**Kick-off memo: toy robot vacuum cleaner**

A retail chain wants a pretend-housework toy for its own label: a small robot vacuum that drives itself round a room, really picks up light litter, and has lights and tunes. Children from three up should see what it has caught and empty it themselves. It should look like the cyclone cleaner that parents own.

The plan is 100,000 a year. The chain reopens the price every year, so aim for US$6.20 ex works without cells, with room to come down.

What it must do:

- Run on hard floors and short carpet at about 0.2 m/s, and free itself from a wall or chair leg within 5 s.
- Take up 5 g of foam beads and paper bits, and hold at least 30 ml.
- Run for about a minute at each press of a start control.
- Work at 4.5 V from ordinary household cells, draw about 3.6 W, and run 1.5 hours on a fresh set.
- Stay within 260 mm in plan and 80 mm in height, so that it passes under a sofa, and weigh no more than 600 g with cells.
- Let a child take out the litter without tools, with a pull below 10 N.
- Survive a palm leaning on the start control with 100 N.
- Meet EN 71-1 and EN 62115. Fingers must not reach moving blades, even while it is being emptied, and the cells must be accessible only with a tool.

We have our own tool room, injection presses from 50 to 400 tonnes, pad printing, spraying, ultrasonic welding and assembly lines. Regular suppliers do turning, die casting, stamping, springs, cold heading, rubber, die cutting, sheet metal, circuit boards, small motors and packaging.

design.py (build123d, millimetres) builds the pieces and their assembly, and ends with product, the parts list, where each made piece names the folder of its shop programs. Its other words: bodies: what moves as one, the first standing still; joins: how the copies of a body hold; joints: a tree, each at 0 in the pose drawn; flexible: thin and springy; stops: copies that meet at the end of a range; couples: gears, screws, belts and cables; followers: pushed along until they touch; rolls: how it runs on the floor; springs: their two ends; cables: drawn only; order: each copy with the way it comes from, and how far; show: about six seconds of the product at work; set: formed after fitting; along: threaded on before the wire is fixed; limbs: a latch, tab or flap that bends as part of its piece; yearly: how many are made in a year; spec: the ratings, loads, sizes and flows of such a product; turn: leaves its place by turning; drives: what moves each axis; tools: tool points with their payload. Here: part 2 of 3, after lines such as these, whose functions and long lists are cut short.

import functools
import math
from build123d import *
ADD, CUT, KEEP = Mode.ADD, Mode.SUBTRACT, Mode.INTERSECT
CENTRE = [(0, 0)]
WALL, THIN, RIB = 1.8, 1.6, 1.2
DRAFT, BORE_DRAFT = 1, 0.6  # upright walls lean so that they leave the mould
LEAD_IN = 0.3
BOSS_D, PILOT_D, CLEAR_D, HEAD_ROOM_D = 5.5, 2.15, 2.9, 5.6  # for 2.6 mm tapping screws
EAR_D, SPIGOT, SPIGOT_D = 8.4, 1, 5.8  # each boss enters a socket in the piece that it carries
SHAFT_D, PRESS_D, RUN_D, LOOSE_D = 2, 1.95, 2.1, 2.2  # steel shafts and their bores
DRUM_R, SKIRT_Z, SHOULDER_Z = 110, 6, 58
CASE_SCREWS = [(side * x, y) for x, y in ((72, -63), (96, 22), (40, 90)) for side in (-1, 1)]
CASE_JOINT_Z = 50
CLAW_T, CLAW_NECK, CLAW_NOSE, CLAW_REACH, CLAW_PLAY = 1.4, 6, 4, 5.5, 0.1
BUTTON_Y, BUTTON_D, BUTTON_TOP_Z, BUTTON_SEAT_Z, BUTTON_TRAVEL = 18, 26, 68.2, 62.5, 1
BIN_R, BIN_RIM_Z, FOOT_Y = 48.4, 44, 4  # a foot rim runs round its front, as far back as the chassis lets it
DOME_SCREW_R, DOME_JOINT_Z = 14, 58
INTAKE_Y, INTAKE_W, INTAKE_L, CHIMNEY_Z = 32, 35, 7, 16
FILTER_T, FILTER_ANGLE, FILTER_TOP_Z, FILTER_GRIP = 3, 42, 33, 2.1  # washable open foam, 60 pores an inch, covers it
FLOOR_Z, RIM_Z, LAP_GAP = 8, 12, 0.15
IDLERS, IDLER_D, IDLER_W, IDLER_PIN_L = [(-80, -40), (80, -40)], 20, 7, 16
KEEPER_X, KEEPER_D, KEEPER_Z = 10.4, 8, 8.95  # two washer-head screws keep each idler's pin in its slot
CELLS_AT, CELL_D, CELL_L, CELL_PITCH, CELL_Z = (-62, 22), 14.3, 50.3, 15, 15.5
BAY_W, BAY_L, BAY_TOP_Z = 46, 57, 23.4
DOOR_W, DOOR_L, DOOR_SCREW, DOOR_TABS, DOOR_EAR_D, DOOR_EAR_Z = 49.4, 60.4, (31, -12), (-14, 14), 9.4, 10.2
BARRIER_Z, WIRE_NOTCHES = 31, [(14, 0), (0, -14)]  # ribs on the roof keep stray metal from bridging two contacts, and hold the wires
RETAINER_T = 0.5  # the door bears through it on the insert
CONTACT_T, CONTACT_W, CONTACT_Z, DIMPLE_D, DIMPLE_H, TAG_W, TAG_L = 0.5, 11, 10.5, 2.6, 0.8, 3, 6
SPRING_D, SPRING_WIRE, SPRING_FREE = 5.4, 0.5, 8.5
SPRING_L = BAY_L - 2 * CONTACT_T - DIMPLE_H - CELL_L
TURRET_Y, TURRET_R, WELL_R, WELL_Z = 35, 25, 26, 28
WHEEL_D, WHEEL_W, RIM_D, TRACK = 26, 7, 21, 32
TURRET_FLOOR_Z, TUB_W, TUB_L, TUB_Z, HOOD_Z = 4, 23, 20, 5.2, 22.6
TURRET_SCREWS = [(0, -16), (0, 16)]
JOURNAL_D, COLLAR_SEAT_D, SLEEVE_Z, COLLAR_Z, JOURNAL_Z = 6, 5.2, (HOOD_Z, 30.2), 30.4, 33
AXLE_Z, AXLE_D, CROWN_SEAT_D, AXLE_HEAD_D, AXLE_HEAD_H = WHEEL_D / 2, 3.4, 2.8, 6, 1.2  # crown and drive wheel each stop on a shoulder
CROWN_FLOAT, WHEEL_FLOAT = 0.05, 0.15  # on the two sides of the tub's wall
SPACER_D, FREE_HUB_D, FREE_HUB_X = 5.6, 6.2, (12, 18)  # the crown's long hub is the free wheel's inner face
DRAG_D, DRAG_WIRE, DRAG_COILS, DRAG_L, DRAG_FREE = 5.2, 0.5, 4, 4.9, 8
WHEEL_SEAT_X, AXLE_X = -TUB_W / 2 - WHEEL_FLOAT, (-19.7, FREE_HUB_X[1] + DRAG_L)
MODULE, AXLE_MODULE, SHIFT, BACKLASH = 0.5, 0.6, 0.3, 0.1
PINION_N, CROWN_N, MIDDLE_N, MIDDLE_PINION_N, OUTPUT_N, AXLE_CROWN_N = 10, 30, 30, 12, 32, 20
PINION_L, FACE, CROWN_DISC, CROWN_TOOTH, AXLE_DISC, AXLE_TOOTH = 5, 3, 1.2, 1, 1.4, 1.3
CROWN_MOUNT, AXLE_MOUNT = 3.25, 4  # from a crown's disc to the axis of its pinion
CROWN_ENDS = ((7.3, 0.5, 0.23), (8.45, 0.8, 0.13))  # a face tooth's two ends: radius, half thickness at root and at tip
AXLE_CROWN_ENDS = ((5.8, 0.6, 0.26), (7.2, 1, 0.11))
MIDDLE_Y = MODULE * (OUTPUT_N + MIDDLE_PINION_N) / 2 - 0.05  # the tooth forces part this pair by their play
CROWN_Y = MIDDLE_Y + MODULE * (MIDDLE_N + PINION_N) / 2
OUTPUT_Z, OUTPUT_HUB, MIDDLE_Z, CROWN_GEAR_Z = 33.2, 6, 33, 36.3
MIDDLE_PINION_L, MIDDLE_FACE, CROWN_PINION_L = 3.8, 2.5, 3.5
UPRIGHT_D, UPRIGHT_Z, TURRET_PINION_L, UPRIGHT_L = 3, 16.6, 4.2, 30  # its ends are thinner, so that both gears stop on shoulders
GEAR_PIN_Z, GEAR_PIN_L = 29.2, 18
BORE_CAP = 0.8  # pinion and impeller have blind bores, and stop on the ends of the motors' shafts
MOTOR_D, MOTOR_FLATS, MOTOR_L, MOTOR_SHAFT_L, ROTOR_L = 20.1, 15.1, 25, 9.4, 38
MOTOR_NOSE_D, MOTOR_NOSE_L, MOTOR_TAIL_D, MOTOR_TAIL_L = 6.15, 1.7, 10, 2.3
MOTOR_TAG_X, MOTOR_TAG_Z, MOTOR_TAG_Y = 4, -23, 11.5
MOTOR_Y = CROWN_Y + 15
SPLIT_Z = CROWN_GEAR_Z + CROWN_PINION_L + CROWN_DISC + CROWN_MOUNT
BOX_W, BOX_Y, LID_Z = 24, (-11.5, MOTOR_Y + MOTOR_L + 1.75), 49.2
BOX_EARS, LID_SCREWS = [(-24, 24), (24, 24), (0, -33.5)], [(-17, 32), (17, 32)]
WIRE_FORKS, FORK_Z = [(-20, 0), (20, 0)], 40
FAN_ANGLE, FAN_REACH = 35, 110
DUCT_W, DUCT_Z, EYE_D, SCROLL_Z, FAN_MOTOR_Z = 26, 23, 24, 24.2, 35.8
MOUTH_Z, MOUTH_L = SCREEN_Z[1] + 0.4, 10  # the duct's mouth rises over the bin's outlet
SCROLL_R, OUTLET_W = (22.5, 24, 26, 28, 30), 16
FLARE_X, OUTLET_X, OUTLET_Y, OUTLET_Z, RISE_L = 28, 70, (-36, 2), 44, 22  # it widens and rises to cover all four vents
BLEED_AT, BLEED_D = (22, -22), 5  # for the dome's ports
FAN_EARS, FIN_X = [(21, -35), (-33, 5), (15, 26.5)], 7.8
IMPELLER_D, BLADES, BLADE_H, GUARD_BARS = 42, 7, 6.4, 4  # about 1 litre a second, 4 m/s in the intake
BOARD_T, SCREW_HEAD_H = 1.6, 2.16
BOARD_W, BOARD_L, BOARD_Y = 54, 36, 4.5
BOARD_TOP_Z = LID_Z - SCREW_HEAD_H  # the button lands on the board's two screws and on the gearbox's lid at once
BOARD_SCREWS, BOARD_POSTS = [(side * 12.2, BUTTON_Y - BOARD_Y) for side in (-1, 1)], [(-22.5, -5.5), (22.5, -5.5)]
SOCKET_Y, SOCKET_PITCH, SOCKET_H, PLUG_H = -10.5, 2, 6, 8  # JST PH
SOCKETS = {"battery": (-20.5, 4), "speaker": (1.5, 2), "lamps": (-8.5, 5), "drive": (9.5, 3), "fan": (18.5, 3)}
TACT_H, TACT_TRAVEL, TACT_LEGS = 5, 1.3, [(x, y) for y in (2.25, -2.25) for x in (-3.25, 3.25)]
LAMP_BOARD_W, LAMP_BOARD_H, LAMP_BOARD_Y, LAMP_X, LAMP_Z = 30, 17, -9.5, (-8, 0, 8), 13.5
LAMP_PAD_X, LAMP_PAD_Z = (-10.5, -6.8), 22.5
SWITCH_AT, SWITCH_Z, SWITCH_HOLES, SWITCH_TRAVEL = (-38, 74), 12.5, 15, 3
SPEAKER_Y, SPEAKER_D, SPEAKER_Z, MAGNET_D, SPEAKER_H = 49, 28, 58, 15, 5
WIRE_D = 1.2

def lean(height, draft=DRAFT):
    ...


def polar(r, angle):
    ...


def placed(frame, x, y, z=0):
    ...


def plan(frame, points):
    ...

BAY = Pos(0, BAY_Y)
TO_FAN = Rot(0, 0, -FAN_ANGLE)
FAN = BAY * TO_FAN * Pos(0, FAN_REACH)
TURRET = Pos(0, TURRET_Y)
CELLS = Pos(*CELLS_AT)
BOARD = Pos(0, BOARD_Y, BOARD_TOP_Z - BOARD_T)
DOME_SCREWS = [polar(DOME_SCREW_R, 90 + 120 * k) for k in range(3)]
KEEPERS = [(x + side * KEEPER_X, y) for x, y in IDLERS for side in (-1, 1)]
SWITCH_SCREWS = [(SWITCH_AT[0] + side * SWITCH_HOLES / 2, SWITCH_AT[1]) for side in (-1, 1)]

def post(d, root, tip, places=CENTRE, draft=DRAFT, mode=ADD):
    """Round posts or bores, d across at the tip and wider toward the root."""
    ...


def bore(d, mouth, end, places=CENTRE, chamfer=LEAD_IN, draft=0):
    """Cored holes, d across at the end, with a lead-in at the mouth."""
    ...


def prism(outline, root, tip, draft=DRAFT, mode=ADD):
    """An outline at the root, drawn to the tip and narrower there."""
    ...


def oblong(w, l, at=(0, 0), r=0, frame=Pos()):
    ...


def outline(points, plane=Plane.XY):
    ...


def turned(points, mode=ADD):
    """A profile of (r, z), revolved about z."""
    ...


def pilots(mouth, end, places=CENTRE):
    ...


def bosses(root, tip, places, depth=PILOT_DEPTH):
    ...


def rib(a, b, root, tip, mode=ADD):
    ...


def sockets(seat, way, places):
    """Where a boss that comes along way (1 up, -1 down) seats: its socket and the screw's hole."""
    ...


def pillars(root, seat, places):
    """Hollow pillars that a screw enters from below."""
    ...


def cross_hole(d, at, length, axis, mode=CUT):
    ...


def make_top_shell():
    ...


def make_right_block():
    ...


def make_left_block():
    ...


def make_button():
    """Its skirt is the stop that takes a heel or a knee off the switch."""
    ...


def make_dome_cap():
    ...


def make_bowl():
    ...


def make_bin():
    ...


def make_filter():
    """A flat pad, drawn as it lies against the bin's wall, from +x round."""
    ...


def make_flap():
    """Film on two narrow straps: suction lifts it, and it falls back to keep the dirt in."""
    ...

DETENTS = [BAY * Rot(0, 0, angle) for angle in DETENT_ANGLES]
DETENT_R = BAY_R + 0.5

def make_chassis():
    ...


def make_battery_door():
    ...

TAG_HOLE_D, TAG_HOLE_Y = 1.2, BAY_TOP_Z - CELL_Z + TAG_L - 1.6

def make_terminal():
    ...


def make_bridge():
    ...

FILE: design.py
def make_cell_spring():
    return ring(SPRING_D, SPRING_D - 2 * SPRING_WIRE, 0, SPRING_L)


# ---------------------------------------------------------------- gears

def spur(teeth, shift, module=MODULE, addendum=0.9):
    """Involute teeth of 20 degrees, the first along +x."""
    pitch, pressure = module * teeth / 2, math.radians(20)
    base, root, tip = pitch * math.cos(pressure), pitch + module * (shift - 1.25), pitch + module * (shift + addendum)
    involute = lambda a: math.tan(a) - a
    thickness = module * (math.pi / 2 + 2 * shift * math.tan(pressure)) - BACKLASH / 2
    half = lambda r: math.degrees(thickness / (2 * pitch) + involute(pressure) - involute(math.acos(min(base / r, 1))))
    start = max(base, root + 0.1)
    radii = (start, start + 0.4 * (tip - start), tip)
    with BuildSketch() as sketch:
        with BuildLine():
            for k in range(teeth):
                a, b = k * 360 / teeth, (k + 1) * 360 / teeth
                ThreePointArc(*[polar(r, a - half(r)) for r in radii])
                Line(polar(tip, a - half(tip)), polar(tip, a + half(tip)))
                ThreePointArc(*[polar(r, a + half(r)) for r in radii])
                Line(polar(start, a + half(start)), polar(root, a + half(start)))
                ThreePointArc(polar(root, a + half(start)), polar(root - 0.03, (a + b) / 2), polar(root, b - half(start)))
                Line(polar(root, b - half(start)), polar(start, b - half(start)))
        make_face()
    return sketch.sketch


def crown(teeth, z, disc, height, ends):
    """A disc from z with face teeth on top, the first along +x; they grow more pointed outward."""
    top = z + disc
    sections = [Wire.make_polygon([(r, -root, top), (r, root, top), (r, tip, top + height), (r, -tip, top + height)]) for r, root, tip in ends]
    tooth = Solid.make_loft(sections, ruled=True)
    post(2 * ends[1][0] + 0.3, z, top, draft=0)
    add([Rot(0, 0, k * 360 / teeth) * tooth for k in range(teeth)])


def make_pinion():
    with BuildPart() as pinion:
        prism(spur(PINION_N, SHIFT), 0, PINION_L, 0)
        bore(PRESS_D, 0, PINION_L - BORE_CAP, chamfer=0.2)
    return pinion.part


def make_turret_pinion():
    with BuildPart() as pinion:
        prism(spur(PINION_N, SHIFT, AXLE_MODULE), 0, TURRET_PINION_L, 0)
        bore(PRESS_D, 0, TURRET_PINION_L, chamfer=0.2)
    return pinion.part


def make_crown_gear():
    top = CROWN_PINION_L + CROWN_DISC + CROWN_TOOTH + 0.4
    with BuildPart() as gear:
        prism(spur(PINION_N, SHIFT), 0, CROWN_PINION_L, 0)
        crown(CROWN_N, CROWN_PINION_L, CROWN_DISC, CROWN_TOOTH, CROWN_ENDS)
        post(4.6, CROWN_PINION_L + CROWN_DISC, top, draft=0)
        bore(RUN_D, 0, top, chamfer=0.2)
    return gear.part


def make_middle_gear():
    with BuildPart() as gear:
        prism(spur(MIDDLE_PINION_N, SHIFT), 0, MIDDLE_PINION_L, 0)
        prism(spur(MIDDLE_N, -SHIFT), MIDDLE_PINION_L, MIDDLE_PINION_L + MIDDLE_FACE, 0)
        post(11, MIDDLE_PINION_L + MIDDLE_FACE, MIDDLE_PINION_L + 1.5, draft=3, mode=CUT)
        post(5, MIDDLE_PINION_L, MIDDLE_PINION_L + MIDDLE_FACE, draft=0)
        bore(RUN_D, 0, MIDDLE_PINION_L + MIDDLE_FACE, chamfer=0.2)
    return gear.part


def make_output_gear():
    with BuildPart() as gear:
        prism(spur(OUTPUT_N, -SHIFT, addendum=1), 0, FACE, 0)
        post(12, FACE, 1.5, draft=3, mode=CUT)
        post(4.8, 1.5, OUTPUT_HUB)
        bore(PRESS_D, 0, OUTPUT_HUB, chamfer=0.2)
    return gear.part


AXLE_CROWN_X = THIN + CROWN_FLOAT - TUB_W / 2
AXLE_CROWN_FACE = -AXLE_MOUNT - AXLE_CROWN_X


def make_axle_crown():
    """Its long hub runs in the tub's far wall."""
    face, end = AXLE_CROWN_FACE, FREE_HUB_X[0] - AXLE_CROWN_X
    with BuildPart() as gear:
        post(SPACER_D + 0.4, face - AXLE_DISC, 0)
        crown(AXLE_CROWN_N, face - AXLE_DISC, AXLE_DISC, AXLE_TOOTH, AXLE_CROWN_ENDS)
        post(SPACER_D, face, end, draft=0.5)
        post(AXLE_D + 0.05, end, face, draft=0.5, mode=CUT)
        bore(CROWN_SEAT_D - 0.05, face, 0, chamfer=0.1)
    return gear.part


def upright_profile():
    r, big = SHAFT_D / 2, UPRIGHT_D / 2
    low, high, top = TURRET_PINION_L, OUTPUT_Z - UPRIGHT_Z, UPRIGHT_L
    return [(0, 0), (r - 0.2, 0), (r, 0.2), (r, low), (big, low), (big, high), (r, high), (r, top - 0.2), (r - 0.2, top), (0, top)]


def make_upright_shaft():
    with BuildPart() as shaft:
        turned(upright_profile())
    return shaft.part


def axle_profile():
    """Along z from the turret's axis: seats of the drive wheel and the crown, the shank and the head."""
    (tip, neck), top = AXLE_X, AXLE_X[1] + AXLE_HEAD_H
    r, seat, shank, head = SHAFT_D / 2, CROWN_SEAT_D / 2, AXLE_D / 2, AXLE_HEAD_D / 2
    return [(0, tip), (r - 0.2, tip), (r, tip + 0.2), (r, WHEEL_SEAT_X), (seat, WHEEL_SEAT_X), (seat, -AXLE_MOUNT), (shank, -AXLE_MOUNT),
            (shank, neck), (head, neck), (head, top - 0.3), (head - 0.3, top), (0, top)]


def make_axle():
    with BuildPart() as axle:
        turned(axle_profile())
    return axle.part


def make_drag_spring():
    return ring(DRAG_D, DRAG_D - 2 * DRAG_WIRE, 0, DRAG_L)


# ---------------------------------------------------------------- wheels and turret

def wheel(tread, hub, bore_d, hub_d=5):
    """Hub, web and rim; tread is the rim's outer profile from the middle plane to one side, hub how far it reaches each way."""
    inner, edge, r = tread[-1][0] - 1.3, tread[-1][1], hub_d / 2
    lower, upper = ([*tread, (inner, edge), (inner - 0.1, 0.7), (r + 0.1, 0.7), (r, reach), (bore_d / 2 + 0.15, reach), (bore_d / 2, reach - 0.3)]
                    for reach in hub)
    with BuildPart() as part:
        turned(upper + [(r, -z) for r, z in lower[::-1] if z])
    return part.part


RIDGE_H, RIDGE_W, STRETCH = 0.5, 2.4, 0.25
RIM = [(RIM_D / 2 + RIDGE_H, 0), (RIM_D / 2, RIDGE_W / 2), (RIM_D / 2 - 0.1, WHEEL_W / 2)]


DRIVE_BORE_END = TRACK / 2 + AXLE_X[0] - 0.2  # just past the axle's tip


def make_drive_wheel():
    """Its bore is closed at the outer end, which takes the gate, so that end never faces the turret."""
    outer = DRIVE_BORE_END - BORE_CAP
    with BuildPart() as part:
        add(wheel(RIM, [-outer, TRACK / 2 + WHEEL_SEAT_X], PRESS_D))
        post(PRESS_D + 1, outer, DRIVE_BORE_END, draft=0)
    return part.part


def make_free_wheel():
    return wheel(RIM, [abs(x - TRACK / 2) for x in FREE_HUB_X], AXLE_D + 0.2, FREE_HUB_D)


def make_idler():
    return wheel([(IDLER_D / 2, 0), (IDLER_D / 2 - 0.1, IDLER_W / 2 - 0.4), (IDLER_D / 2 - 0.5, IDLER_W / 2)], [IDLER_W / 2 + 0.7] * 2, LOOSE_D)


def make_tyre():
    half = [*[(r - STRETCH, z) for r, z in RIM], (WHEEL_D / 2 - 0.7, WHEEL_W / 2), (WHEEL_D / 2 - 0.05, WHEEL_W / 2 - 0.8), (WHEEL_D / 2, 0)]
    with BuildPart() as tyre:
        turned(half + [(r, -z) for r, z in half[::-1] if z])
    return tyre.part


def axle_bearings(mode=CUT):
    for side, d in ((-1, CROWN_SEAT_D + 0.15), (1, SPACER_D + 0.2)):
        cross_hole(d, (side * (TUB_W - THIN) / 2, 0, AXLE_Z), 2 * THIN, "X", mode)


def make_turret_disc():
    floor = TURRET_FLOOR_Z + THIN
    with BuildPart() as disc:
        turned([(0, TURRET_FLOOR_Z), (TURRET_R - 1, TURRET_FLOOR_Z), (TURRET_R, TURRET_FLOOR_Z + 1), (TURRET_R, floor), (TURRET_R - 0.05, FLOOR_Z),
                (TURRET_R - 1.3, FLOOR_Z), (TURRET_R - 1.35, floor), (0, floor)])
        prism(oblong(TUB_W, TUB_L, r=2), floor, AXLE_Z)
        prism(oblong(TUB_W - 2 * THIN, TUB_L - 2 * THIN, r=0.8), AXLE_Z, TUB_Z, BORE_DRAFT, CUT)
        axle_bearings()
        pillars(TURRET_FLOOR_Z, AXLE_Z, TURRET_SCREWS)
        for side in (-1, 1):
            prism(oblong(WHEEL_W + 1.4, WHEEL_D - 3, (side * TRACK / 2, 0), 1.5), TURRET_FLOOR_Z, floor, 0, CUT)
    return disc.part


WEB_Z = AXLE_Z + SPIGOT + 0.3


def make_turret_cover():
    """The gearbox's sleeve bears on the roof of its hood."""
    roof, boss_z = HOOD_Z - THIN, HOOD_Z - 0.4
    with BuildPart() as cover:
        prism(oblong(TUB_W, TUB_L, r=2), AXLE_Z, HOOD_Z)
        post(BOSS_D - 2 * lean(boss_z - AXLE_Z), AXLE_Z, boss_z, TURRET_SCREWS)
        prism(oblong(WALL, 2 * TURRET_SCREWS[1][1]), WEB_Z, boss_z)
        pilots(AXLE_Z, boss_z - THIN, TURRET_SCREWS)
        prism(oblong(TUB_W - 2 * THIN, TUB_L - 2 * THIN, r=0.8), AXLE_Z, roof, BORE_DRAFT, CUT)
        axle_bearings()
        post(JOURNAL_D, HOOD_Z, COLLAR_Z, draft=BORE_DRAFT)
        post(COLLAR_SEAT_D, COLLAR_Z, JOURNAL_Z, draft=0)
        chamfer(cover.edges().sort_by(Axis.Z)[-1], 0.2)
        post(UPRIGHT_D + 0.1, JOURNAL_Z, roof, draft=0.5, mode=CUT)
        post(UPRIGHT_D + 0.1, roof, roof + LEAD_IN, draft=45, mode=CUT)
    return cover.part


def make_collar():
    with BuildPart() as collar:
        post(JOURNAL_D + 3.6, 0, JOURNAL_Z - COLLAR_Z, draft=0)
        bore(COLLAR_SEAT_D - 0.1, 0, JOURNAL_Z - COLLAR_Z)
    return collar.part


# ---------------------------------------------------------------- gearbox

def box_outline(y0, y1, inset=0.0):
    return oblong(BOX_W - 2 * inset, y1 - y0 - 2 * inset, (0, (y0 + y1) / 2), 2 - inset)


def motor_seats():
    cross_hole(MOTOR_NOSE_D + 0.1, (0, MOTOR_Y - 1, SPLIT_Z), 4, "Y")
    cross_hole(MOTOR_TAIL_D + 0.1, (0, MOTOR_Y + MOTOR_L + 1, SPLIT_Z), 4, "Y")


def make_gearbox_base():
    deck, grown = WELL_Z + THIN, lean(SPLIT_Z - WELL_Z)
    with BuildPart() as base:
        with BuildSketch(Plane.XY.offset(WELL_Z)):
            Circle(WELL_R + THIN)
            with Locations((0, 26)):
                RectangleRounded(48, 22, 4)
        extrude(amount=THIN)
        ears(BOX_EARS, WELL_Z, deck)
        post(EAR_D, WELL_Z - SPIGOT, WELL_Z, BOX_EARS, 0)
        post(2 * WELL_R - 0.4, WELL_Z, WELL_Z - 1.5, draft=5)  # centres it in the well
        post(2 * WELL_R - 3, WELL_Z - 1.5, WELL_Z, draft=5, mode=CUT)
        sockets(WELL_Z, 1, BOX_EARS)
        prism(box_outline(*BOX_Y, -grown), WELL_Z, SPLIT_Z)
        prism(box_outline(BOX_Y[0], MOTOR_Y, THIN), SPLIT_Z, deck, mode=CUT)
        prism(box_outline(MOTOR_Y - THIN - 0.15, BOX_Y[1], THIN), SPLIT_Z, deck, mode=CUT)
        for y in (MOTOR_Y + 5, MOTOR_Y + MOTOR_L - 5):
            prism(oblong(BOX_W - 2, RIB, (0, y)), deck, SPLIT_Z - MOTOR_FLATS / 2)
        motor_seats()
        for x, y in LID_SCREWS:
            rib((x, y), (math.copysign(BOX_W / 2 - 1, x), y), deck, SPLIT_Z - 2)
        bosses(deck, SPLIT_Z, LID_SCREWS, SPLIT_Z - deck)
        bosses(deck, BOARD_TOP_Z - BOARD_T, plan(TURRET.inverse() * BOARD, BOARD_SCREWS), BOARD_TOP_Z - BOARD_T - deck)
        for at in WIRE_FORKS:
            prism(oblong(6, THIN, at), deck, FORK_Z)
            prism(oblong(WIRE_D + 0.2, 3, at), FORK_Z, FORK_Z - 3.5, 2, CUT)
        # Sleeve for the turret's journal, and seats of the gears' pins
        post(JOURNAL_D + 3.8, WELL_Z, SLEEVE_Z[0])
        post(JOURNAL_D + 3.6, deck, SLEEVE_Z[1])
        bore(JOURNAL_D + 0.2, *SLEEVE_Z, draft=BORE_DRAFT)
        for y, top in ((MIDDLE_Y, MIDDLE_Z), (CROWN_Y, CROWN_GEAR_Z)):
            post(4.4, deck, top, [(0, y)])
            bore(SHAFT_D + 0.05, top, GEAR_PIN_Z, [(0, y)], 0.2)
    return base.part


def make_gearbox_lid():
    roof, hump = LID_Z - THIN, SPLIT_Z + MOTOR_FLATS / 2 + 0.1
    with BuildPart() as lid:
        prism(box_outline(BOX_Y[0], MOTOR_Y + 5), SPLIT_Z, LID_Z)
        prism(box_outline(MOTOR_Y - THIN - 0.15, BOX_Y[1]), SPLIT_Z, hump + THIN)
        prism(oblong(2 * LID_SCREWS[1][0], EAR_D - 1, (0, LID_SCREWS[1][1])), SPLIT_Z, SPLIT_Z + THIN)
        post(EAR_D - 0.8, SPLIT_Z - SPIGOT, SPLIT_Z + THIN, LID_SCREWS, 0)
        prism(box_outline(BOX_Y[0], MOTOR_Y, THIN), SPLIT_Z, roof, mode=CUT)
        prism(box_outline(MOTOR_Y - THIN - 0.15, BOX_Y[1], THIN), SPLIT_Z, hump, mode=CUT)
        sockets(SPLIT_Z, 1, LID_SCREWS)
        motor_seats()
        prism(oblong(2 * MOTOR_TAG_X + 3, 3, (0, MOTOR_Y - MOTOR_TAG_Z), 0.5), hump, hump + THIN, 0, CUT)
        # Bearing of the upright shaft, close above its gear, and seats of the gears' pins
        for y, tip in ((0, OUTPUT_Z + OUTPUT_HUB + 0.4), (MIDDLE_Y, SPLIT_Z - 1.6), (CROWN_Y, SPLIT_Z - 1.6)):
            post(4.6, roof, tip, [(0, y)])
            bore(RUN_D, tip, roof, [(0, y)])
        # Three tongues enter the base, and keep that bearing in its place
        for turn, wall in ((0, BOX_W / 2 - THIN), (180, BOX_W / 2 - THIN), (-90, -BOX_Y[0] - THIN)):
            prism(oblong(2.2, RIB, (wall - 0.7, 0), frame=Rot(0, 0, turn)), roof, SPLIT_Z, 0)
            prism(oblong(1.75, RIB, (wall - 0.925, 0), frame=Rot(0, 0, turn)), SPLIT_Z, SPLIT_Z - 1.6, 4)
        # Cup for the speaker's magnet
        cup, seat = [(0, SPEAKER_Y - TURRET_Y)], SPEAKER_Z - SPEAKER_H
        post(MAGNET_D + 2.4, LID_Z, seat + 2, cup)
        bore(MAGNET_D - 0.08, seat + 2, seat, cup)
        post(MAGNET_D - 1.4, seat, LID_Z, cup, mode=CUT)
        prism(oblong(3, 1.4, (0, MIDDLE_Y - 5.9)), roof, MIDDLE_Z + MIDDLE_PINION_L + MIDDLE_FACE + 0.3)  # keeps the middle gear down
    return lid.part


# ---------------------------------------------------------------- fan

def scroll(out=0.0):
    """The spiral and its flared outlet, grown by out."""
    tongue, east, north, west, south = (r + out for r in SCROLL_R)
    lip_y = OUTLET_W - SCROLL_R[-1] + out
    lip = (math.sqrt(tongue ** 2 - lip_y ** 2), lip_y)
    with BuildSketch() as sketch:
        with BuildLine():
            ThreePointArc(lip, (east, 0), (0, north))
            ThreePointArc((0, north), (-west, 0), (0, -south))
            Polyline((0, -south), (FLARE_X, -south), (OUTLET_X, OUTLET_Y[0] - out), (OUTLET_X, OUTLET_Y[1] + out), (FLARE_X, lip_y), lip)
        make_face()
        fillet(sketch.vertices().sort_by_distance((*lip, 0))[0], 3.4 - out)
    return sketch.sketch


def outlet_end():
    """The outlet ends 0.5 short of the shell's wall."""
    post(2 * (DRUM_R - WALL - 0.5 - lean(SHOULDER_Z - SKIRT_Z)), 0, SHOULDER_Z, plan(FAN.inverse(), CENTRE), mode=KEEP)


def scroll_form(inset=0.0):
    """The outside of the scroll, whose roof rises toward the vents, or what lies inset in it."""
    low, high, reach = FAN_MOTOR_Z - inset, OUTLET_Z - inset, 2 * OUTLET_X
    side = [(-reach, 0), (reach, 0), (reach, high), (FLARE_X + RISE_L, high), (FLARE_X, low), (-reach, low)]
    with BuildPart() as form:
        prism(scroll(THIN - inset), SCROLL_Z, OUTLET_Z + 1)
        extrude(outline(side, Plane.XZ).faces(), reach, both=True, mode=KEEP)
        outlet_end()
    return form.part


def ears(places, low, high):
    """Lugs that reach from their screws 10 inward, toward the origin."""
    for x, y in places:
        prism(oblong(10, EAR_D - 1, (math.hypot(x, y) - 5, 0), frame=Rot(0, 0, math.degrees(math.atan2(y, x)))), low, high, 0)
    post(EAR_D, low, high, places, 0)


def duct_mouth(mode=CUT):
    """The duct ends just short of the bin's wall."""
    post(2 * (BIN_R + 0.4), MOUTH_Z + 2, FLOOR_Z - 1, [(0, -FAN_REACH)], mode=mode)


def make_fan_base():
    length, back = FAN_REACH - BIN_R + 8, BIN_R + MOUTH_L - FAN_REACH
    with BuildPart() as base:
        with BuildSketch() as duct:
            Circle(DUCT_W / 2 + WALL)
            Rectangle(DUCT_W + 2 * WALL, length, align=(Align.CENTER, Align.MAX))
        with BuildSketch() as passage:
            Circle(DUCT_W / 2)
            Rectangle(DUCT_W, length + 2, align=(Align.CENTER, Align.MAX))
        prism(duct.sketch, SCROLL_Z, FLOOR_Z)
        prism(oblong(DUCT_W + 2 * WALL, 20, (0, back + THIN - 10)), SCROLL_Z, MOUTH_Z + 1.4)
        prism(scroll(THIN), DUCT_Z, SCROLL_Z, 0)
        prism(scroll(-LAP_GAP), SCROLL_Z, SCROLL_Z + 0.6, 0)
        ears(FAN_EARS, DUCT_Z, SCROLL_Z)
        post(EAR_D, DUCT_Z - SPIGOT, DUCT_Z, FAN_EARS, 0)
        prism(passage.sketch, FLOOR_Z, DUCT_Z, mode=CUT)
        prism(oblong(DUCT_W - 2 * lean(DUCT_Z - FLOOR_Z), 20, (0, back - 10)), DUCT_Z, MOUTH_Z, mode=CUT)
        duct_mouth()
        outlet_end()
        for k in range(GUARD_BARS):  # keep fingers from the impeller while the bin is out
            x = DUCT_W * ((k + 1) / (GUARD_BARS + 1) - 0.5)
            prism(oblong(1.5, 8, (x, back - 3.5)), MOUTH_Z, FLOOR_Z + 0.5, BORE_DRAFT)
        post(EYE_D, DUCT_Z, SCROLL_Z + 1, draft=0, mode=CUT)
        sockets(DUCT_Z, 1, FAN_EARS)
    return base.part


def motor_outline(out=0.0):
    with BuildSketch() as sketch:
        Circle(MOTOR_D / 2 + out)
        Rectangle(2 * MOTOR_D, MOTOR_FLATS + 2 * out, mode=KEEP)
    return sketch.sketch


def make_fan_scroll():
    with BuildPart() as housing:
        add(scroll_form())
        ears(FAN_EARS, SCROLL_Z, SCROLL_Z + THIN)
        add(scroll_form(THIN), mode=CUT)
        post(BLEED_D, FAN_MOTOR_Z, FAN_MOTOR_Z - THIN, [BLEED_AT], 0, CUT)
        post(CLEAR_D, SCROLL_Z, SCROLL_Z + THIN, FAN_EARS, 0, CUT)
        prism(motor_outline(THIN), FAN_MOTOR_Z, FAN_MOTOR_Z + 12)
        prism(motor_outline(0.3), FAN_MOTOR_Z + 12, FAN_MOTOR_Z + 3, 2, CUT)
        prism(motor_outline(-0.04), FAN_MOTOR_Z + 3, FAN_MOTOR_Z, 0, CUT)
        post(MOTOR_NOSE_D + 0.2, FAN_MOTOR_Z, FAN_MOTOR_Z - THIN, draft=0, mode=CUT)
    return housing.part


IMPELLER_Z = SCROLL_Z + 1.6


def make_impeller():
    tip, shaft_end = IMPELLER_D / 2, FAN_MOTOR_Z - MOTOR_SHAFT_L - IMPELLER_Z
    with BuildPart() as impeller:
        post(IMPELLER_D, BLADE_H, BLADE_H + RIB, draft=0)
        with BuildSketch() as blade:
            with BuildLine():
                spine = ThreePointArc(polar(9, 0), polar(15, -17), polar(tip - 1, -40), mode=Mode.PRIVATE)
            SlotArc(spine, RIB)
        for k in range(BLADES):
            prism(Rot(0, 0, k * 360 / BLADES) * blade.sketch, BLADE_H, 0)
        post(5, BLADE_H, shaft_end - BORE_CAP)
        bore(PRESS_D, BLADE_H + RIB, shaft_end)
    return impeller.part


# ---------------------------------------------------------------- boards

def pin_row(ways):
    return [(k - (ways - 1) / 2) * SOCKET_PITCH for k in range(ways)]


def socket_pins(name):
    x, ways = SOCKETS[name]
    return [(x + dx, SOCKET_Y) for dx in pin_row(ways)]


BOARD_CORNER, BOARD_HOLE_D = 1, 2.7

def make_main_board():
    with BuildPart() as board:
        prism(oblong(BOARD_W, BOARD_L, r=BOARD_CORNER), 0, BOARD_T, 0)
        post(BOARD_HOLE_D, 0, BOARD_T, BOARD_SCREWS, 0, CUT)
        post(0.75, 0, BOARD_T, [pin for name in SOCKETS for pin in socket_pins(name)], 0, CUT)
        post(1.1, 0, BOARD_T, plan(Pos(0, BUTTON_Y - BOARD_Y), TACT_LEGS), 0, CUT)
    return board.part


LAMP_LEADS = 2.54


def make_lamp_board():
    """Its origin is the middle of its lower edge."""
    with BuildPart() as board:
        prism(oblong(LAMP_BOARD_W, LAMP_BOARD_H, (0, LAMP_BOARD_H / 2), BOARD_CORNER), 0, BOARD_T, 0)
        post(0.9, 0, BOARD_T, [(x + side * LAMP_LEADS / 2, LAMP_Z - FLOOR_Z) for x in LAMP_X for side in (-1, 1)], 0, CUT)
        post(0.7, 0, BOARD_T, [(x, LAMP_PAD_Z - FLOOR_Z) for x in LAMP_PAD_X], 0, CUT)
    return board.part


# ---------------------------------------------------------------- bought parts

def make_motor():
    with BuildPart() as motor:
        prism(motor_outline(), -MOTOR_L, 0, 0)
        post(MOTOR_NOSE_D, 0, MOTOR_NOSE_L, draft=0)
        post(MOTOR_TAIL_D, -MOTOR_L, -MOTOR_L - MOTOR_TAIL_L, draft=0)
        post(SHAFT_D + 0.06, MOTOR_NOSE_L, -MOTOR_L - MOTOR_TAIL_L, draft=0, mode=CUT)
        for side in (-1, 1):
            prism(oblong(0.4, 5, (side * MOTOR_TAG_X, MOTOR_TAG_Y - 2.5)), MOTOR_TAG_Z - 1, MOTOR_TAG_Z + 1, 0)
    return motor.part


def make_rotor():
    with BuildPart() as rotor:
        post(SHAFT_D, MOTOR_SHAFT_L - ROTOR_L, MOTOR_SHAFT_L, draft=0)
        chamfer(rotor.edges().sort_by(Axis.Z)[-1], 0.2)
        with BuildSketch(Plane.XY.offset(MOTOR_SHAFT_L)):  # straight knurl
            with PolarLocations(SHAFT_D / 2 + 0.04, 12):
                RegularPolygon(0.14, 4)
        extrude(amount=-PINION_L, mode=CUT)
    return rotor.part


def disc_part(d, t, pitch, reach):
    """A dipped disc with two leads along -y, which end at y = 0."""
    with BuildPart() as part:
        post(d, -t / 2, t / 2, [(0, reach)], 0)
        fillet(part.edges().filter_by(GeomType.CIRCLE), t / 3)
        prism(oblong(pitch + 0.5, 0.5, (0, reach - d / 4)), -0.25, 0.25, 0)
        for side in (-1, 1):
            prism(oblong(0.5, reach - d / 4, (side * pitch / 2, (reach - d / 4) / 2)), -0.25, 0.25, 0)
    return part.part


def make_capacitor():
    return disc_part(4.5, 2, 2 * MOTOR_TAG_X - 0.9, 6)


FUSE_PITCH = 5


def make_fuse():
    return disc_part(7.4, 3, FUSE_PITCH, 9)


def tapping_screw(d, length, head_d, head_h):
    with BuildPart() as screw:
        turned([(0, -length), (0.1 * d, -length), (d / 2, 0.8 * d - length), (d / 2, 0), (head_d / 2, 0), (head_d / 2, 0.58 * head_h),
                (head_d / 3, head_h), (0, head_h)])
        recess(d, head_h)
    return screw.part


def recess(d, top):
    for size in ((d, d / 4), (d / 4, d)):
        prism(oblong(*size), top, top / 2, 0, CUT)


def make_screw():
    return tapping_screw(2.6, 8, 4.9, SCREW_HEAD_H)


def make_keeper_screw():
    with BuildPart() as screw:
        add(make_screw())
        post(KEEPER_D, 0, 0.8, draft=0)
    return screw.part


def make_switch_screw():
    return tapping_screw(2.2, 5, 4.2, 1.83)


def make_door_screw():
    with BuildPart() as screw:
        turned([(0, -8), (1.15, -8), (1.5, -7.64), (1.5, 0), (2.8, 0), (2.8, 1.08), (1.6, 2.4), (0, 2.4)])
        recess(3, 2.4)
    return screw.part


def ring(outer, inner, z0, z1):
    with BuildPart() as part:
        post(outer, z0, z1, draft=0)
        post(inner, z0, z1, draft=0, mode=CUT)
    return part.part


def make_insert():
    return ring(4, 3, -4, 0)


def make_retainer():
    return ring(6, 2.96, 0, RETAINER_T)


def pin(length):
    with BuildPart() as part:
        post(SHAFT_D, 0, length, draft=0)
        chamfer(part.edges().filter_by(GeomType.CIRCLE), 0.2)
    return part.part


def make_gear_pin():
    return pin(GEAR_PIN_L)


def make_idler_pin():
    return pin(IDLER_PIN_L)


def make_cell():
    r = CELL_D / 2
    with BuildPart() as cell:
        turned([(0, 0), (r - 0.4, 0), (r, 0.5), (r, CELL_L - 1.7), (r - 0.4, CELL_L - 1.2), (2.55, CELL_L - 1.2), (2.55, CELL_L), (0, CELL_L)])
    return cell.part


def make_lamp():
    with BuildPart() as lamp:
        post(5, 0, 8.6, draft=0)
        fillet(lamp.edges().sort_by(Axis.Z)[-1], 2.4)
        post(5.8, 0, 1, draft=0)
        for side in (-1, 1):
            prism(oblong(0.5, 0.5, (side * LAMP_LEADS / 2, 0)), 0, -4, 0)
    return lamp.part


SWITCH_H, SWITCH_PINS = 5.4, 3


def make_switch():
    with BuildPart() as switch:
        prism(oblong(SWITCH_HOLES + 4.6, 5.7, r=1), 0, 0.4, 0)
        prism(oblong(10.4, 5.7), 0, SWITCH_H, 0)
        post(2.4, 0, 0.4, [(side * SWITCH_HOLES / 2, 0) for side in (-1, 1)], 0, CUT)
        prism(oblong(3 + SWITCH_TRAVEL, 3.1), 0, 3, 0, CUT)
        for k in (-1, 0, 1):
            prism(oblong(0.5, 1.4, (k * SWITCH_PINS, 0)), SWITCH_H, SWITCH_H + 3, 0)
    return switch.part


def make_switch_slider():
    with BuildPart() as slider:
        prism(oblong(3, 3), -8, 2.95, 0)
    return slider.part


def make_tact_switch():
    with BuildPart() as switch:
        prism(oblong(6, 6, r=0.3), 0, 3.5, 0)
        for x, y in TACT_LEGS:
            prism(oblong(0.6, 0.7, (x, y)), 2, -3.2, 0)
        post(3.6, 3.5, 2 - TACT_TRAVEL, draft=0, mode=CUT)
    return switch.part


def make_tact_plunger():
    with BuildPart() as plunger:
        post(3.5, 2, TACT_H, draft=0)
    return plunger.part


def socket_w(ways):
    return (ways - 1) * SOCKET_PITCH + 3.9


def make_socket(ways=3):
    """JST PH header, mouth up; the slit takes the plug's key."""
    with BuildPart() as socket:
        prism(oblong(socket_w(ways), 4.5), 0, SOCKET_H, 0)
        prism(oblong(socket_w(ways) - 1, 3.5), 1.2, SOCKET_H, 0, CUT)
        prism(oblong(socket_w(ways) - 4.7, 1, (0, -2)), 1.2, SOCKET_H, 0, CUT)
        for x in pin_row(ways):
            prism(oblong(0.5, 0.5, (x, 0)), 0, -3.2, 0)
    return socket.part


def make_plug(ways=3):
    with BuildPart() as plug:
        prism(oblong(socket_w(ways) - 0.94, 3.56), 1.2, SOCKET_H, 0)
        prism(oblong(socket_w(ways) - 4.9, 0.5, (0, -2)), 2, SOCKET_H, 0)
        prism(oblong(socket_w(ways), 4.5), SOCKET_H, PLUG_H, 0)
    return plug.part


SPEAKER_TAGS = [(-11.5, 2.5), (-11.5, -2.5)]


def make_speaker():
    r = SPEAKER_D / 2
    with BuildPart() as speaker:
        turned([(0, -0.6), (r - 1.5, -0.6), (r - 1.5, 0), (r, 0), (r, -2.2), (MAGNET_D / 2, -2.8), (MAGNET_D / 2, -SPEAKER_H),
                (0, -SPEAKER_H)])
        for at in SPEAKER_TAGS:
            prism(oblong(2.5, 2, at), -2, -3.2, 0)
    return speaker.part


# ---------------------------------------------------------------- where things lie

ALONG_X, FLIP = Rot(0, 90, 0), Rot(180, 0, 0)
AXLE = TURRET * Pos(0, 0, AXLE_Z) * ALONG_X
DRIVE_MOTOR = TURRET * Pos(0, MOTOR_Y, SPLIT_Z) * Rot(90, 0, 0)
FAN_MOTOR = FAN * Pos(0, 0, FAN_MOTOR_Z) * FLIP
ON_TAGS = Pos(0, MOTOR_TAG_Y - 0.9, MOTOR_TAG_Z) * Rot(90, 0, 0)
LAMP_BOARD = Pos(0, LAMP_BOARD_Y + BOARD_T, FLOOR_Z) * Rot(90, 0, 0)
SWITCH = Pos(*SWITCH_AT, SWITCH_Z)
SPEAKER = Pos(0, SPEAKER_Y, SPEAKER_Z)
DOOR_SCREW_AT = CELLS * Pos(*DOOR_SCREW, DOOR_EAR_Z)
TAG_Z = CELL_Z + TAG_HOLE_Y
FUSE = CELLS * Pos(CELL_PITCH + FUSE_PITCH / 2, BAY_L / 2 + 0.25, BAY_TOP_Z + THIN + 0.2) * Rot(90, 0, 0)


def at_end(end, x, inward=0.0):
    """A place on an end wall of the battery bay, with z toward the cells."""
    return CELLS * Pos(x, end * (BAY_L / 2 - inward), CELL_Z) * Rot(0, 0, 0 if end > 0 else 180) * Rot(90, 0, 0)


MINUS_ENDS = [(-1, -CELL_PITCH), (1, 0), (-1, CELL_PITCH)]


def screws_at(frame, places, z, turn=Rot()):
    return [frame * Pos(x, y, z) * turn for x, y in places]


ON_BOARD = {name: BOARD * Pos(x, SOCKET_Y, BOARD_T) for name, (x, _) in SOCKETS.items()}
THREE_WAY = [ON_BOARD[name] for name in ("drive", "fan")]

if __name__ == "__main__":
    screw, keeper, tyre, motor, rotor = make_screw(), make_keeper_screw(), make_tyre(), make_motor(), make_rotor()
    terminal, bridge, spring, cell, lamp = make_terminal(), make_bridge(), make_cell_spring(), make_cell(), make_lamp()
    idler, idler_pin, gear_pin, capacitor = make_idler(), make_idler_pin(), make_gear_pin(), make_capacitor()
    socket, plug, switch_screw = make_socket(), make_plug(), make_switch_screw()
    assembly = Compound(children=[
        Pos() * make_chassis(),  # Chassis-1
        Pos() * make_top_shell(),  # Top shell-1
        Pos() * make_left_block(),  # Left block-1
        Pos() * make_right_block(),  # Right block-1
        Pos(0, BUTTON_Y) * make_button(),  # Button-1
        BAY * make_bin(),  # Bin-1
        BAY * TO_FAN * Rot(0, 0, 90 - FILTER_ANGLE / 2) * Pos(0, 0, FLOOR_Z + WALL) * make_filter(),  # Filter-1
        BAY * Pos(0, 0, CHIMNEY_Z) * make_flap(),  # Flap-1
        BAY * make_bowl(),  # Bowl-1
        BAY * make_dome_cap(),  # Dome cap-1
        CELLS * make_battery_door(),  # Battery door-1
        *[at_end(end, end * CELL_PITCH) * terminal for end in (1, -1)],  # Terminal
        *[at_end(end, -end * CELL_PITCH / 2) * bridge for end in (1, -1)],  # Bridge
        *[at_end(end, x, CONTACT_T) * spring for end, x in MINUS_ENDS],  # Cell spring
        *[at_end(end, x, CONTACT_T + SPRING_L) * cell for end, x in MINUS_ENDS],  # Cell
        DOOR_SCREW_AT * Pos(0, 0, -THIN) * FLIP * make_door_screw(),  # Door screw-1
        DOOR_SCREW_AT * make_retainer(),  # Retainer-1
        DOOR_SCREW_AT * Pos(0, 0, RETAINER_T) * FLIP * make_insert(),  # Insert-1
        FUSE * make_fuse(),  # Fuse-1
        SWITCH * make_switch(),  # Main switch-1
        SWITCH * Pos(SWITCH_TRAVEL / 2, 0) * make_switch_slider(),  # Switch slider-1
        *[place * switch_screw for place in screws_at(Pos(), SWITCH_SCREWS, SWITCH_Z + 0.4)],  # Switch screw
        *[Pos(*at, IDLER_D / 2) * ALONG_X * idler for at in IDLERS],  # Idler
        *[Pos(*at, IDLER_D / 2) * ALONG_X * Pos(0, 0, -IDLER_PIN_L / 2) * idler_pin for at in IDLERS],  # Idler pin
        *[place * keeper for place in screws_at(Pos(), KEEPERS, KEEPER_Z, FLIP)],  # Idler screw
        TURRET * make_turret_disc(),  # Turret disc-1
        TURRET * make_turret_cover(),  # Turret cover-1
        TURRET * Pos(0, 0, COLLAR_Z) * make_collar(),  # Collar-1
        AXLE * make_axle(),  # Axle-1
        AXLE * Pos(0, 0, FREE_HUB_X[1]) * make_drag_spring(),  # Drag spring-1
        AXLE * Pos(0, 0, -TRACK / 2) * make_drive_wheel(),  # Drive wheel-1
        AXLE * Pos(0, 0, TRACK / 2) * make_free_wheel(),  # Free wheel-1
        *[AXLE * Pos(0, 0, side * TRACK / 2) * tyre for side in (-1, 1)],  # Tyre
        AXLE * Pos(0, 0, AXLE_CROWN_X) * Rot(0, 0, 180 / AXLE_CROWN_N) * make_axle_crown(),  # Axle crown-1
        TURRET * Pos(0, 0, UPRIGHT_Z) * make_upright_shaft(),  # Upright shaft-1
        TURRET * Pos(0, 0, UPRIGHT_Z + TURRET_PINION_L) * FLIP * make_turret_pinion(),  # Turret pinion-1
        TURRET * Pos(0, 0, OUTPUT_Z) * make_output_gear(),  # Output gear-1
        TURRET * Pos(0, MIDDLE_Y, MIDDLE_Z) * Rot(0, 0, 180 / MIDDLE_PINION_N) * make_middle_gear(),  # Middle gear-1
        TURRET * Pos(0, CROWN_Y, CROWN_GEAR_Z) * Rot(0, 0, 90 / PINION_N) * make_crown_gear(),  # Crown gear-1
        DRIVE_MOTOR * Pos(0, 0, MOTOR_SHAFT_L + BORE_CAP - PINION_L) * Rot(0, 0, 270 / PINION_N) * make_pinion(),  # Pinion-1
        *[TURRET * Pos(0, y, GEAR_PIN_Z) * gear_pin for y in (MIDDLE_Y, CROWN_Y)],  # Gear pin
        TURRET * make_gearbox_base(),  # Gearbox base-1
        TURRET * make_gearbox_lid(),  # Gearbox lid-1
        DRIVE_MOTOR * motor,  # Drive motor-1
        DRIVE_MOTOR * rotor,  # Drive rotor-1
        FAN * make_fan_base(),  # Fan base-1
        FAN * make_fan_scroll(),  # Fan scroll-1
        FAN * Pos(0, 0, IMPELLER_Z) * make_impeller(),  # Impeller-1
        FAN_MOTOR * motor,  # Fan motor-1
        FAN_MOTOR * rotor,  # Fan rotor-1
        *[place * ON_TAGS * capacitor for place in (DRIVE_MOTOR, FAN_MOTOR)],  # Capacitor
        BOARD * make_main_board(),  # Main board-1
        Pos(0, BUTTON_Y, BOARD_TOP_Z) * make_tact_switch(),  # Tact switch-1
        Pos(0, BUTTON_Y, BOARD_TOP_Z) * make_tact_plunger(),  # Tact plunger-1
        *[place * socket for place in THREE_WAY],  # Socket
        *[place * plug for place in THREE_WAY],  # Plug
        ON_BOARD["battery"] * make_socket(SOCKETS["battery"][1]),  # Battery socket-1
        ON_BOARD["battery"] * make_plug(SOCKETS["battery"][1]),  # Battery plug-1
        ON_BOARD["speaker"] * make_socket(SOCKETS["speaker"][1]),  # Speaker socket-1
        ON_BOARD["speaker"] * make_plug(SOCKETS["speaker"][1]),  # Speaker plug-1
        ON_BOARD["lamps"] * make_socket(SOCKETS["lamps"][1]),  # Lamp socket-1
        ON_BOARD["lamps"] * make_plug(SOCKETS["lamps"][1]),  # Lamp plug-1
        LAMP_BOARD * make_lamp_board(),  # Lamp board-1
        *[LAMP_BOARD * Pos(x, LAMP_Z - FLOOR_Z, BOARD_T) * lamp for x in LAMP_X],  # Lamp
        SPEAKER * make_speaker(),  # Speaker-1
        *[place * screw for place in screws_at(Pos(), CASE_SCREWS, CASE_JOINT_Z - THIN, FLIP)],  # Case screw
        *[place * screw for place in screws_at(BOARD, BOARD_SCREWS, BOARD_T)],  # Board screw
        *[place * screw for place in screws_at(BAY, DOME_SCREWS, DOME_JOINT_Z - THIN, FLIP)],  # Dome screw
        *[place * screw for place in screws_at(TURRET, TURRET_SCREWS, AXLE_Z - THIN, FLIP)],  # Turret screw
        *[place * screw for place in screws_at(TURRET, LID_SCREWS, SPLIT_Z + THIN)],  # Lid screw
        *[place * screw for place in screws_at(TURRET, BOX_EARS, WELL_Z + THIN)],  # Gearbox screw
        *[place * screw for place in screws_at(FAN, FAN_EARS, SCROLL_Z + THIN)],  # Fan screw
    ])


# ---------------------------------------------------------------- the product


def copies(name, count):
    return [f"{name}-{k + 1}" for k in range(count)]


def moulded(folder, material, finish):
    return {"folder": folder, "material": material, "finish": finish}


def hinge(name, on, at, axis, **more):
    return {"name": name, "type": "hinge", "on": on, "moves": name, "at": list(at), "axis": axis, **more}


def slide(name, on, at, axis, travel, **more):
    return {"name": name, "type": "slide", "on": on, "moves": name, "at": list(at), "axis": axis, "range": travel, **more}


def put(names, way=None, travel=40, **more):
    return {"put": names if isinstance(names, list) else [names], **({"from": list(way), "travel": travel} if way else {}), **more}


def direction(frame, x, y, z=0):
    return tuple(Vector(placed(frame, x, y, z)) - Vector(placed(frame, 0, 0)))


def wire(colour, *points):
    return {"d": WIRE_D, "finish": f"{colour} plastic", "through": [["frame", list(at), list(way)] for at, way in points]}


def plug_end(name, k):
    """The plug's first (0) or last (1) way."""
    return placed(BOARD, *socket_pins(name)[-k], BOARD_T + PLUG_H), UP


def motor_tag(frame, side):
    return placed(frame, side * (MOTOR_TAG_X + 0.2), MOTOR_TAG_Y - 1, MOTOR_TAG_Z), direction(frame, -side, 0)


UP, DOWN, RIGHT, LEFT, BACK, FRONT = (0, 0, 1), (0, 0, -1), (1, 0, 0), (-1, 0, 0), (0, 1, 0), (0, -1, 0)
CREAM, NAVY, RED, GREY, WHITE = "#f7efe4 plastic", "#0b3c70 plastic", "#e2082c plastic", "#4a4d52 plastic", "#f2f2ee plastic"
CAN_MOTOR = "FA-130 pattern brushed DC motor 4.5 V 1.5 W, knurled shaft"
SLIDE_SWITCH, TACT_SWITCH = "panel slide switch, holes 15 apart, 6 V 1.5 A", f"soft tact switch 6 x 6 x 5, 1.6 N, makes at 0.7, travel {TACT_TRAVEL}"
SCREW = {"bought": "TAPPING 2.6x8", "finish": "zinc steel"}
BIN_LIFT, DOME_LIFT, CLAW_SLIDE = 70, 35, CLAW_NOSE + 0.3
DETENT_ROOTS = {name: (frame, placed(frame, 0, DETENT_R + 1, FLOOR_Z + 1)) for name, frame in zip(("left detent", "right detent"), DETENTS)}
SOCKET_COPIES = [*copies("Socket", 2), "Battery socket-1", "Speaker socket-1", "Lamp socket-1"]
PLUG_COPIES = [*copies("Plug", 2), "Battery plug-1", "Speaker plug-1", "Lamp plug-1"]
NOTCHES = [placed(CELLS, *at, BARRIER_Z - 2.5) for at in WIRE_NOTCHES]
FORKS = [placed(TURRET, *at, FORK_Z - 2.5) for at in WIRE_FORKS]

# Supply: three AA cells, 4.5 V, about 0.8 A running and 2.4 A with both motors starting; every wire is 26 AWG.
# Plus terminal > resettable fuse, 1.35 A > main switch (the stop: it cuts everything) > J1.1 > Q5, which blocks cells that lie backwards.
# Minus terminal > J1.4.
# Drive motor, 0.25 A, 1 A stalled: J2, switched by Q1, behind the resettable fuse F1, which holds 0.35 A and trips at 0.7.
# The controller brings it up over 0.4 s, so that starting does not swing the turret.
# Fan motor, 0.45 A, 1.4 A stalled: J3, switched by Q2, behind F2, which holds 0.5 A and trips at 1. Each has a flyback diode and 100 nF.
# Seen from its shaft's end, the drive motor turns counter-clockwise with red on its marked tag. The impeller must turn clockwise,
# so the fan motor has blue on that tag.
# Speaker, 32 ohm: J4, by Q3. Three lamps, 12 mA each: J5, by Q4. Start button: SW1 on the board.
# There are no brakes, encoders or sensors, and no wire crosses the turret, enters the bin or goes to the top shell.
# Each soldered end has a dab of hot melt for relief, which is not drawn
cables = [
    wire("red", (placed(FUSE, FUSE_PITCH / 2, 2, -0.25), BACK), ((-39, 64, 30), (0.3, 1, 0)),
         (placed(SWITCH, 0, 0, SWITCH_H + 3), DOWN)),
    wire("red", (placed(SWITCH, SWITCH_PINS, 0, SWITCH_H + 3), UP), ((-34, 60, 38), FRONT), ((-40, 42, 35), (-0.6, -0.8, 0)),
         (NOTCHES[0], FRONT), ((-40, 0, 40), (0.4, -0.4, 0.8)), ((-29, -6, 61), RIGHT), (plug_end("battery", 0)[0], DOWN)),
    wire("black", (placed(CELLS, -CELL_PITCH, CONTACT_T - BAY_L / 2, TAG_Z), BACK), ((-74, 5, 29), (0.7, 0.7, 0)), (NOTCHES[1], RIGHT),
         ((-44, -4, 38), (0.5, -0.4, 0.75)), ((-25, -10, 63), RIGHT), (plug_end("battery", 1)[0], DOWN)),
    wire("blue", plug_end("drive", 1), ((16, 0, 61), (0.6, 0.8, 0)), ((21, 22, 51), (0, 0.8, -0.6)), (FORKS[1], BACK), ((25, 62, 46), BACK),
         ((19, 88, 55), (-0.7, 0.7, 0)), motor_tag(DRIVE_MOTOR, 1)),
    wire("red", plug_end("drive", 0), ((1, 0, 62.5), LEFT), ((-19, 7, 59), (-0.6, 0.8, 0)), ((-23, 22, 51), (0, 0.8, -0.6)), (FORKS[0], BACK),
         ((-25, 62, 46), BACK), ((-19, 88, 55), (0.7, 0.7, 0)), motor_tag(DRIVE_MOTOR, -1)),
    wire("red", plug_end("fan", 0), ((24, -9, 62), RIGHT), ((60, -6, 57), RIGHT), ((68, 1, 58), BACK), motor_tag(FAN_MOTOR, 1)),
    wire("blue", plug_end("fan", 1), ((27, -3, 61), RIGHT), ((39, 10, 59), (0.4, 0.9, 0)), motor_tag(FAN_MOTOR, -1)),
    *[wire("yellow", plug_end("speaker", k), ((2 * k - 5, 2 * k - 3, 60 + k / 2), (-0.8, 0.6, 0)), ((2 * k - 19, 14, 54), BACK),
           ((2 * k - 21, 42 - 4 * k, 53), BACK), (placed(SPEAKER, *SPEAKER_TAGS[k], -3.2), (0.8, 0, 0.6))) for k in range(2)],
    *[wire(colour, plug_end("lamps", k), ((-19, 2 * k - 3, 61 + 3 * k), LEFT), ((-31, 3 + 2 * k, 48), DOWN), ((-20, 4 + k, 27 + 2 * k), RIGHT),
           ((LAMP_PAD_X[k], LAMP_BOARD_Y + BOARD_T, LAMP_PAD_Z), FRONT)) for k, colour in enumerate(("red", "green"))],
]

product = {
    "name": "Toy",
    "yearly": 100000,
    "pieces": {
        "Chassis": moulded("chassis", "ABS", CREAM),
        "Top shell": moulded("top_shell", "ABS", CREAM),
        "Left block": moulded("left_block", "ABS", NAVY),
        "Right block": moulded("right_block", "ABS", NAVY),
        "Button": moulded("button", "ABS", RED),
        "Bin": moulded("bin", "PC", "clear"),
        "Flap": {"folder": "flap", "material": "PET", "finish": "clear", "flexible": True},
        "Filter": {"folder": "filter", "material": "foam", "finish": "white foam"},
        "Bowl": moulded("bowl", "ABS", RED),
        "Dome cap": moulded("dome_cap", "ABS", RED),
        "Battery door": moulded("battery_door", "ABS", CREAM),
        "Terminal": {"folder": "terminal", "material": "steel DC01", "finish": "nickel", "set": True},
        "Bridge": {"folder": "bridge", "material": "steel DC01", "finish": "nickel", "set": True},
        "Cell spring": {"folder": "cell_spring", "material": "spring steel", "finish": "nickel"},
        "Idler": moulded("idler", "PP", GREY),
        "Turret disc": moulded("turret_disc", "ABS", GREY),
        "Turret cover": moulded("turret_cover", "acetal (POM)", GREY),
        "Collar": moulded("collar", "acetal (POM)", WHITE),
        "Axle": {"folder": "axle", "material": "cold-heading steel C10C", "finish": "nickel"},
        "Drag spring": {"folder": "drag_spring", "material": "spring steel", "finish": "nickel"},
        "Upright shaft": {"folder": "upright_shaft", "material": "cold-heading steel C10C", "finish": "nickel"},
        "Drive wheel": moulded("drive_wheel", "PP", WHITE),
        "Free wheel": moulded("free_wheel", "PP", WHITE),
        "Tyre": moulded("tyre", "TPE", "black rubber"),
        "Pinion": moulded("pinion", "acetal (POM)", WHITE),
        "Turret pinion": moulded("turret_pinion", "acetal (POM)", WHITE),
        "Crown gear": moulded("crown_gear", "PA6", WHITE),
        "Middle gear": moulded("middle_gear", "acetal (POM)", WHITE),
        "Output gear": moulded("output_gear", "PA6", WHITE),
        "Axle crown": moulded("axle_crown", "PA6", WHITE),
        "Gearbox base": moulded("gearbox_base", "PA6", "#e8c020 plastic"),
        "Gearbox lid": moulded("gearbox_lid", "PA6", "#e8c020 plastic"),
        "Fan base": moulded("fan_base", "ABS", GREY),
        "Fan scroll": moulded("fan_scroll", "ABS", GREY),
        "Impeller": moulded("impeller", "PP", WHITE),
        "Main board": {"folder": "main_board", "material": "FR4", "finish": "green plastic"},
        "Lamp board": {"folder": "lamp_board", "material": "FR4", "finish": "green plastic"},
        "Cell": {"bought": "CELL AA"},
        "Door screw": {"bought": "ISO7045 M3x8", "finish": "zinc steel"},
        "Retainer": {"bought": "push-on screw retaining washer M3", "material": "PA6", "finish": WHITE, "grams": 0.02},
        "Insert": {"bought": "INSERT M3x4"},
        "Fuse": {"bought": "resettable PTC fuse 16 V 1.35 A", "finish": "#d8a020 plastic", "grams": 0.4},
        "Main switch": {"bought": SLIDE_SWITCH, "material": "steel", "finish": "nickel", "grams": 1},
        "Switch slider": {"bought": SLIDE_SWITCH, "finish": "black plastic", "grams": 0.2},
        "Switch screw": {"bought": "TAPPING 2.2x5", "finish": "zinc steel"},
        "Idler pin": {"bought": f"ISO2338 2x{IDLER_PIN_L}"},
        "Idler screw": {"bought": f"washer-head tapping screw 2.6 x 8, head {KEEPER_D}", "material": "steel", "finish": "zinc steel", "grams": 0.7,
                        "threads": [{"male": True, "d": 2.6, "pitch": -1.17, "from": [0, 0, 0], "to": [0, 0, -8]}]},
        "Gear pin": {"bought": f"ISO2338 2x{GEAR_PIN_L}"},
        "Drive motor": {"bought": CAN_MOTOR, "material": "steel", "finish": "zinc steel", "grams": 16.2},
        "Drive rotor": {"bought": CAN_MOTOR, "material": "steel", "finish": "steel", "grams": 0.8},
        "Fan motor": {"bought": CAN_MOTOR + ", fast winding", "material": "steel", "finish": "zinc steel", "grams": 16.2},
        "Fan rotor": {"bought": CAN_MOTOR + ", fast winding", "material": "steel", "finish": "steel", "grams": 0.8},
        "Capacitor": {"bought": "ceramic disc capacitor 100 nF 50 V", "finish": "#c87830 plastic", "grams": 0.15},
        "Tact switch": {"bought": TACT_SWITCH, "finish": "black plastic", "grams": 0.2},
        "Tact plunger": {"bought": TACT_SWITCH, "finish": "black plastic", "grams": 0.05},
        **{name: {"bought": f"JST B{ways}B-PH-K header, 2 A", "finish": WHITE, "grams": 0.2}
           for name, ways in (("Speaker socket", 2), ("Socket", 3), ("Battery socket", 4), ("Lamp socket", 5))},
        **{name: {"bought": f"JST PHR-{ways} plug, 2 A", "finish": WHITE, "grams": 0.2}
           for name, ways in (("Speaker plug", 2), ("Plug", 3), ("Battery plug", 4), ("Lamp plug", 5))},
        "Lamp": {"bought": "LED 5", "finish": "clear"},
        "Speaker": {"bought": "speaker 28 mm 32 ohm 0.25 W", "finish": "black plastic", "grams": 5},
        **{f"{place} screw": SCREW for place in ("Case", "Board", "Dome", "Turret", "Lid", "Gearbox", "Fan")},
    },
    "bodies": {
        "frame": ["Chassis-1"],
        "turret": ["Turret disc-1", "Turret cover-1", "Collar-1", *copies("Turret screw", 2)],
        "axle": ["Axle-1", "Axle crown-1", "Drive wheel-1", "Tyre-1", "Drag spring-1"],
        "free wheel": ["Free wheel-1", "Tyre-2"],
        "upright shaft": ["Upright shaft-1", "Turret pinion-1", "Output gear-1"],
        "middle gear": ["Middle gear-1"],
        "crown gear": ["Crown gear-1"],
        "drive rotor": ["Drive rotor-1", "Pinion-1"],
        "fan": ["Fan rotor-1", "Impeller-1"],
        "left idler": ["Idler-1"],
        "right idler": ["Idler-2"],
        "button": ["Button-1"],
        "plunger": ["Tact plunger-1"],
        "switch": ["Switch slider-1"],
        "bin": ["Bin-1", "Flap-1"],
        "filter": ["Filter-1"],
        "dome": ["Bowl-1", "Dome cap-1", *copies("Dome screw", 3)],
    },
    "joins": [
        ["Flap-1", "Bin-1", "glue"],
        *[[plate, "Chassis-1", "stake"] for plate in copies("Terminal", 2) + copies("Bridge", 2)],  # a tab is bent over
        *[[spring, plate, "solder"] for spring, plate in zip(copies("Cell spring", 3), ("Terminal-2", "Bridge-1", "Bridge-2"))],
        ["Fuse-1", "Terminal-1", "solder"], ["Retainer-1", "Door screw-1", "press"],
        ["Insert-1", "Chassis-1", "press"],  # melted in hot
        ["Collar-1", "Turret cover-1", "press"], ["Axle crown-1", "Axle-1", "press"], ["Drive wheel-1", "Axle-1", "press"],
        ["Tyre-1", "Drive wheel-1", "press"], ["Tyre-2", "Free wheel-1", "press"],
        ["Turret pinion-1", "Upright shaft-1", "press"], ["Output gear-1", "Upright shaft-1", "press"], ["Pinion-1", "Drive rotor-1", "press"],
        ["Impeller-1", "Fan rotor-1", "press"],
        ["Fan motor-1", "Fan scroll-1", "press"],  # a push fit on its flats, shut in by two fins of the top shell
        ["Capacitor-1", "Drive motor-1", "solder"], ["Capacitor-2", "Fan motor-1", "solder"],
        *[[name, "Main board-1", "solder"] for name in ["Tact switch-1", *SOCKET_COPIES]],
        *[[a, b, "press"] for a, b in zip(PLUG_COPIES, SOCKET_COPIES)],  # their own friction lock
        *[[name, "Lamp board-1", "solder"] for name in copies("Lamp", 3)],
        ["Lamp board-1", "Chassis-1", "snap"], ["Speaker-1", "Gearbox lid-1", "press"],
    ],
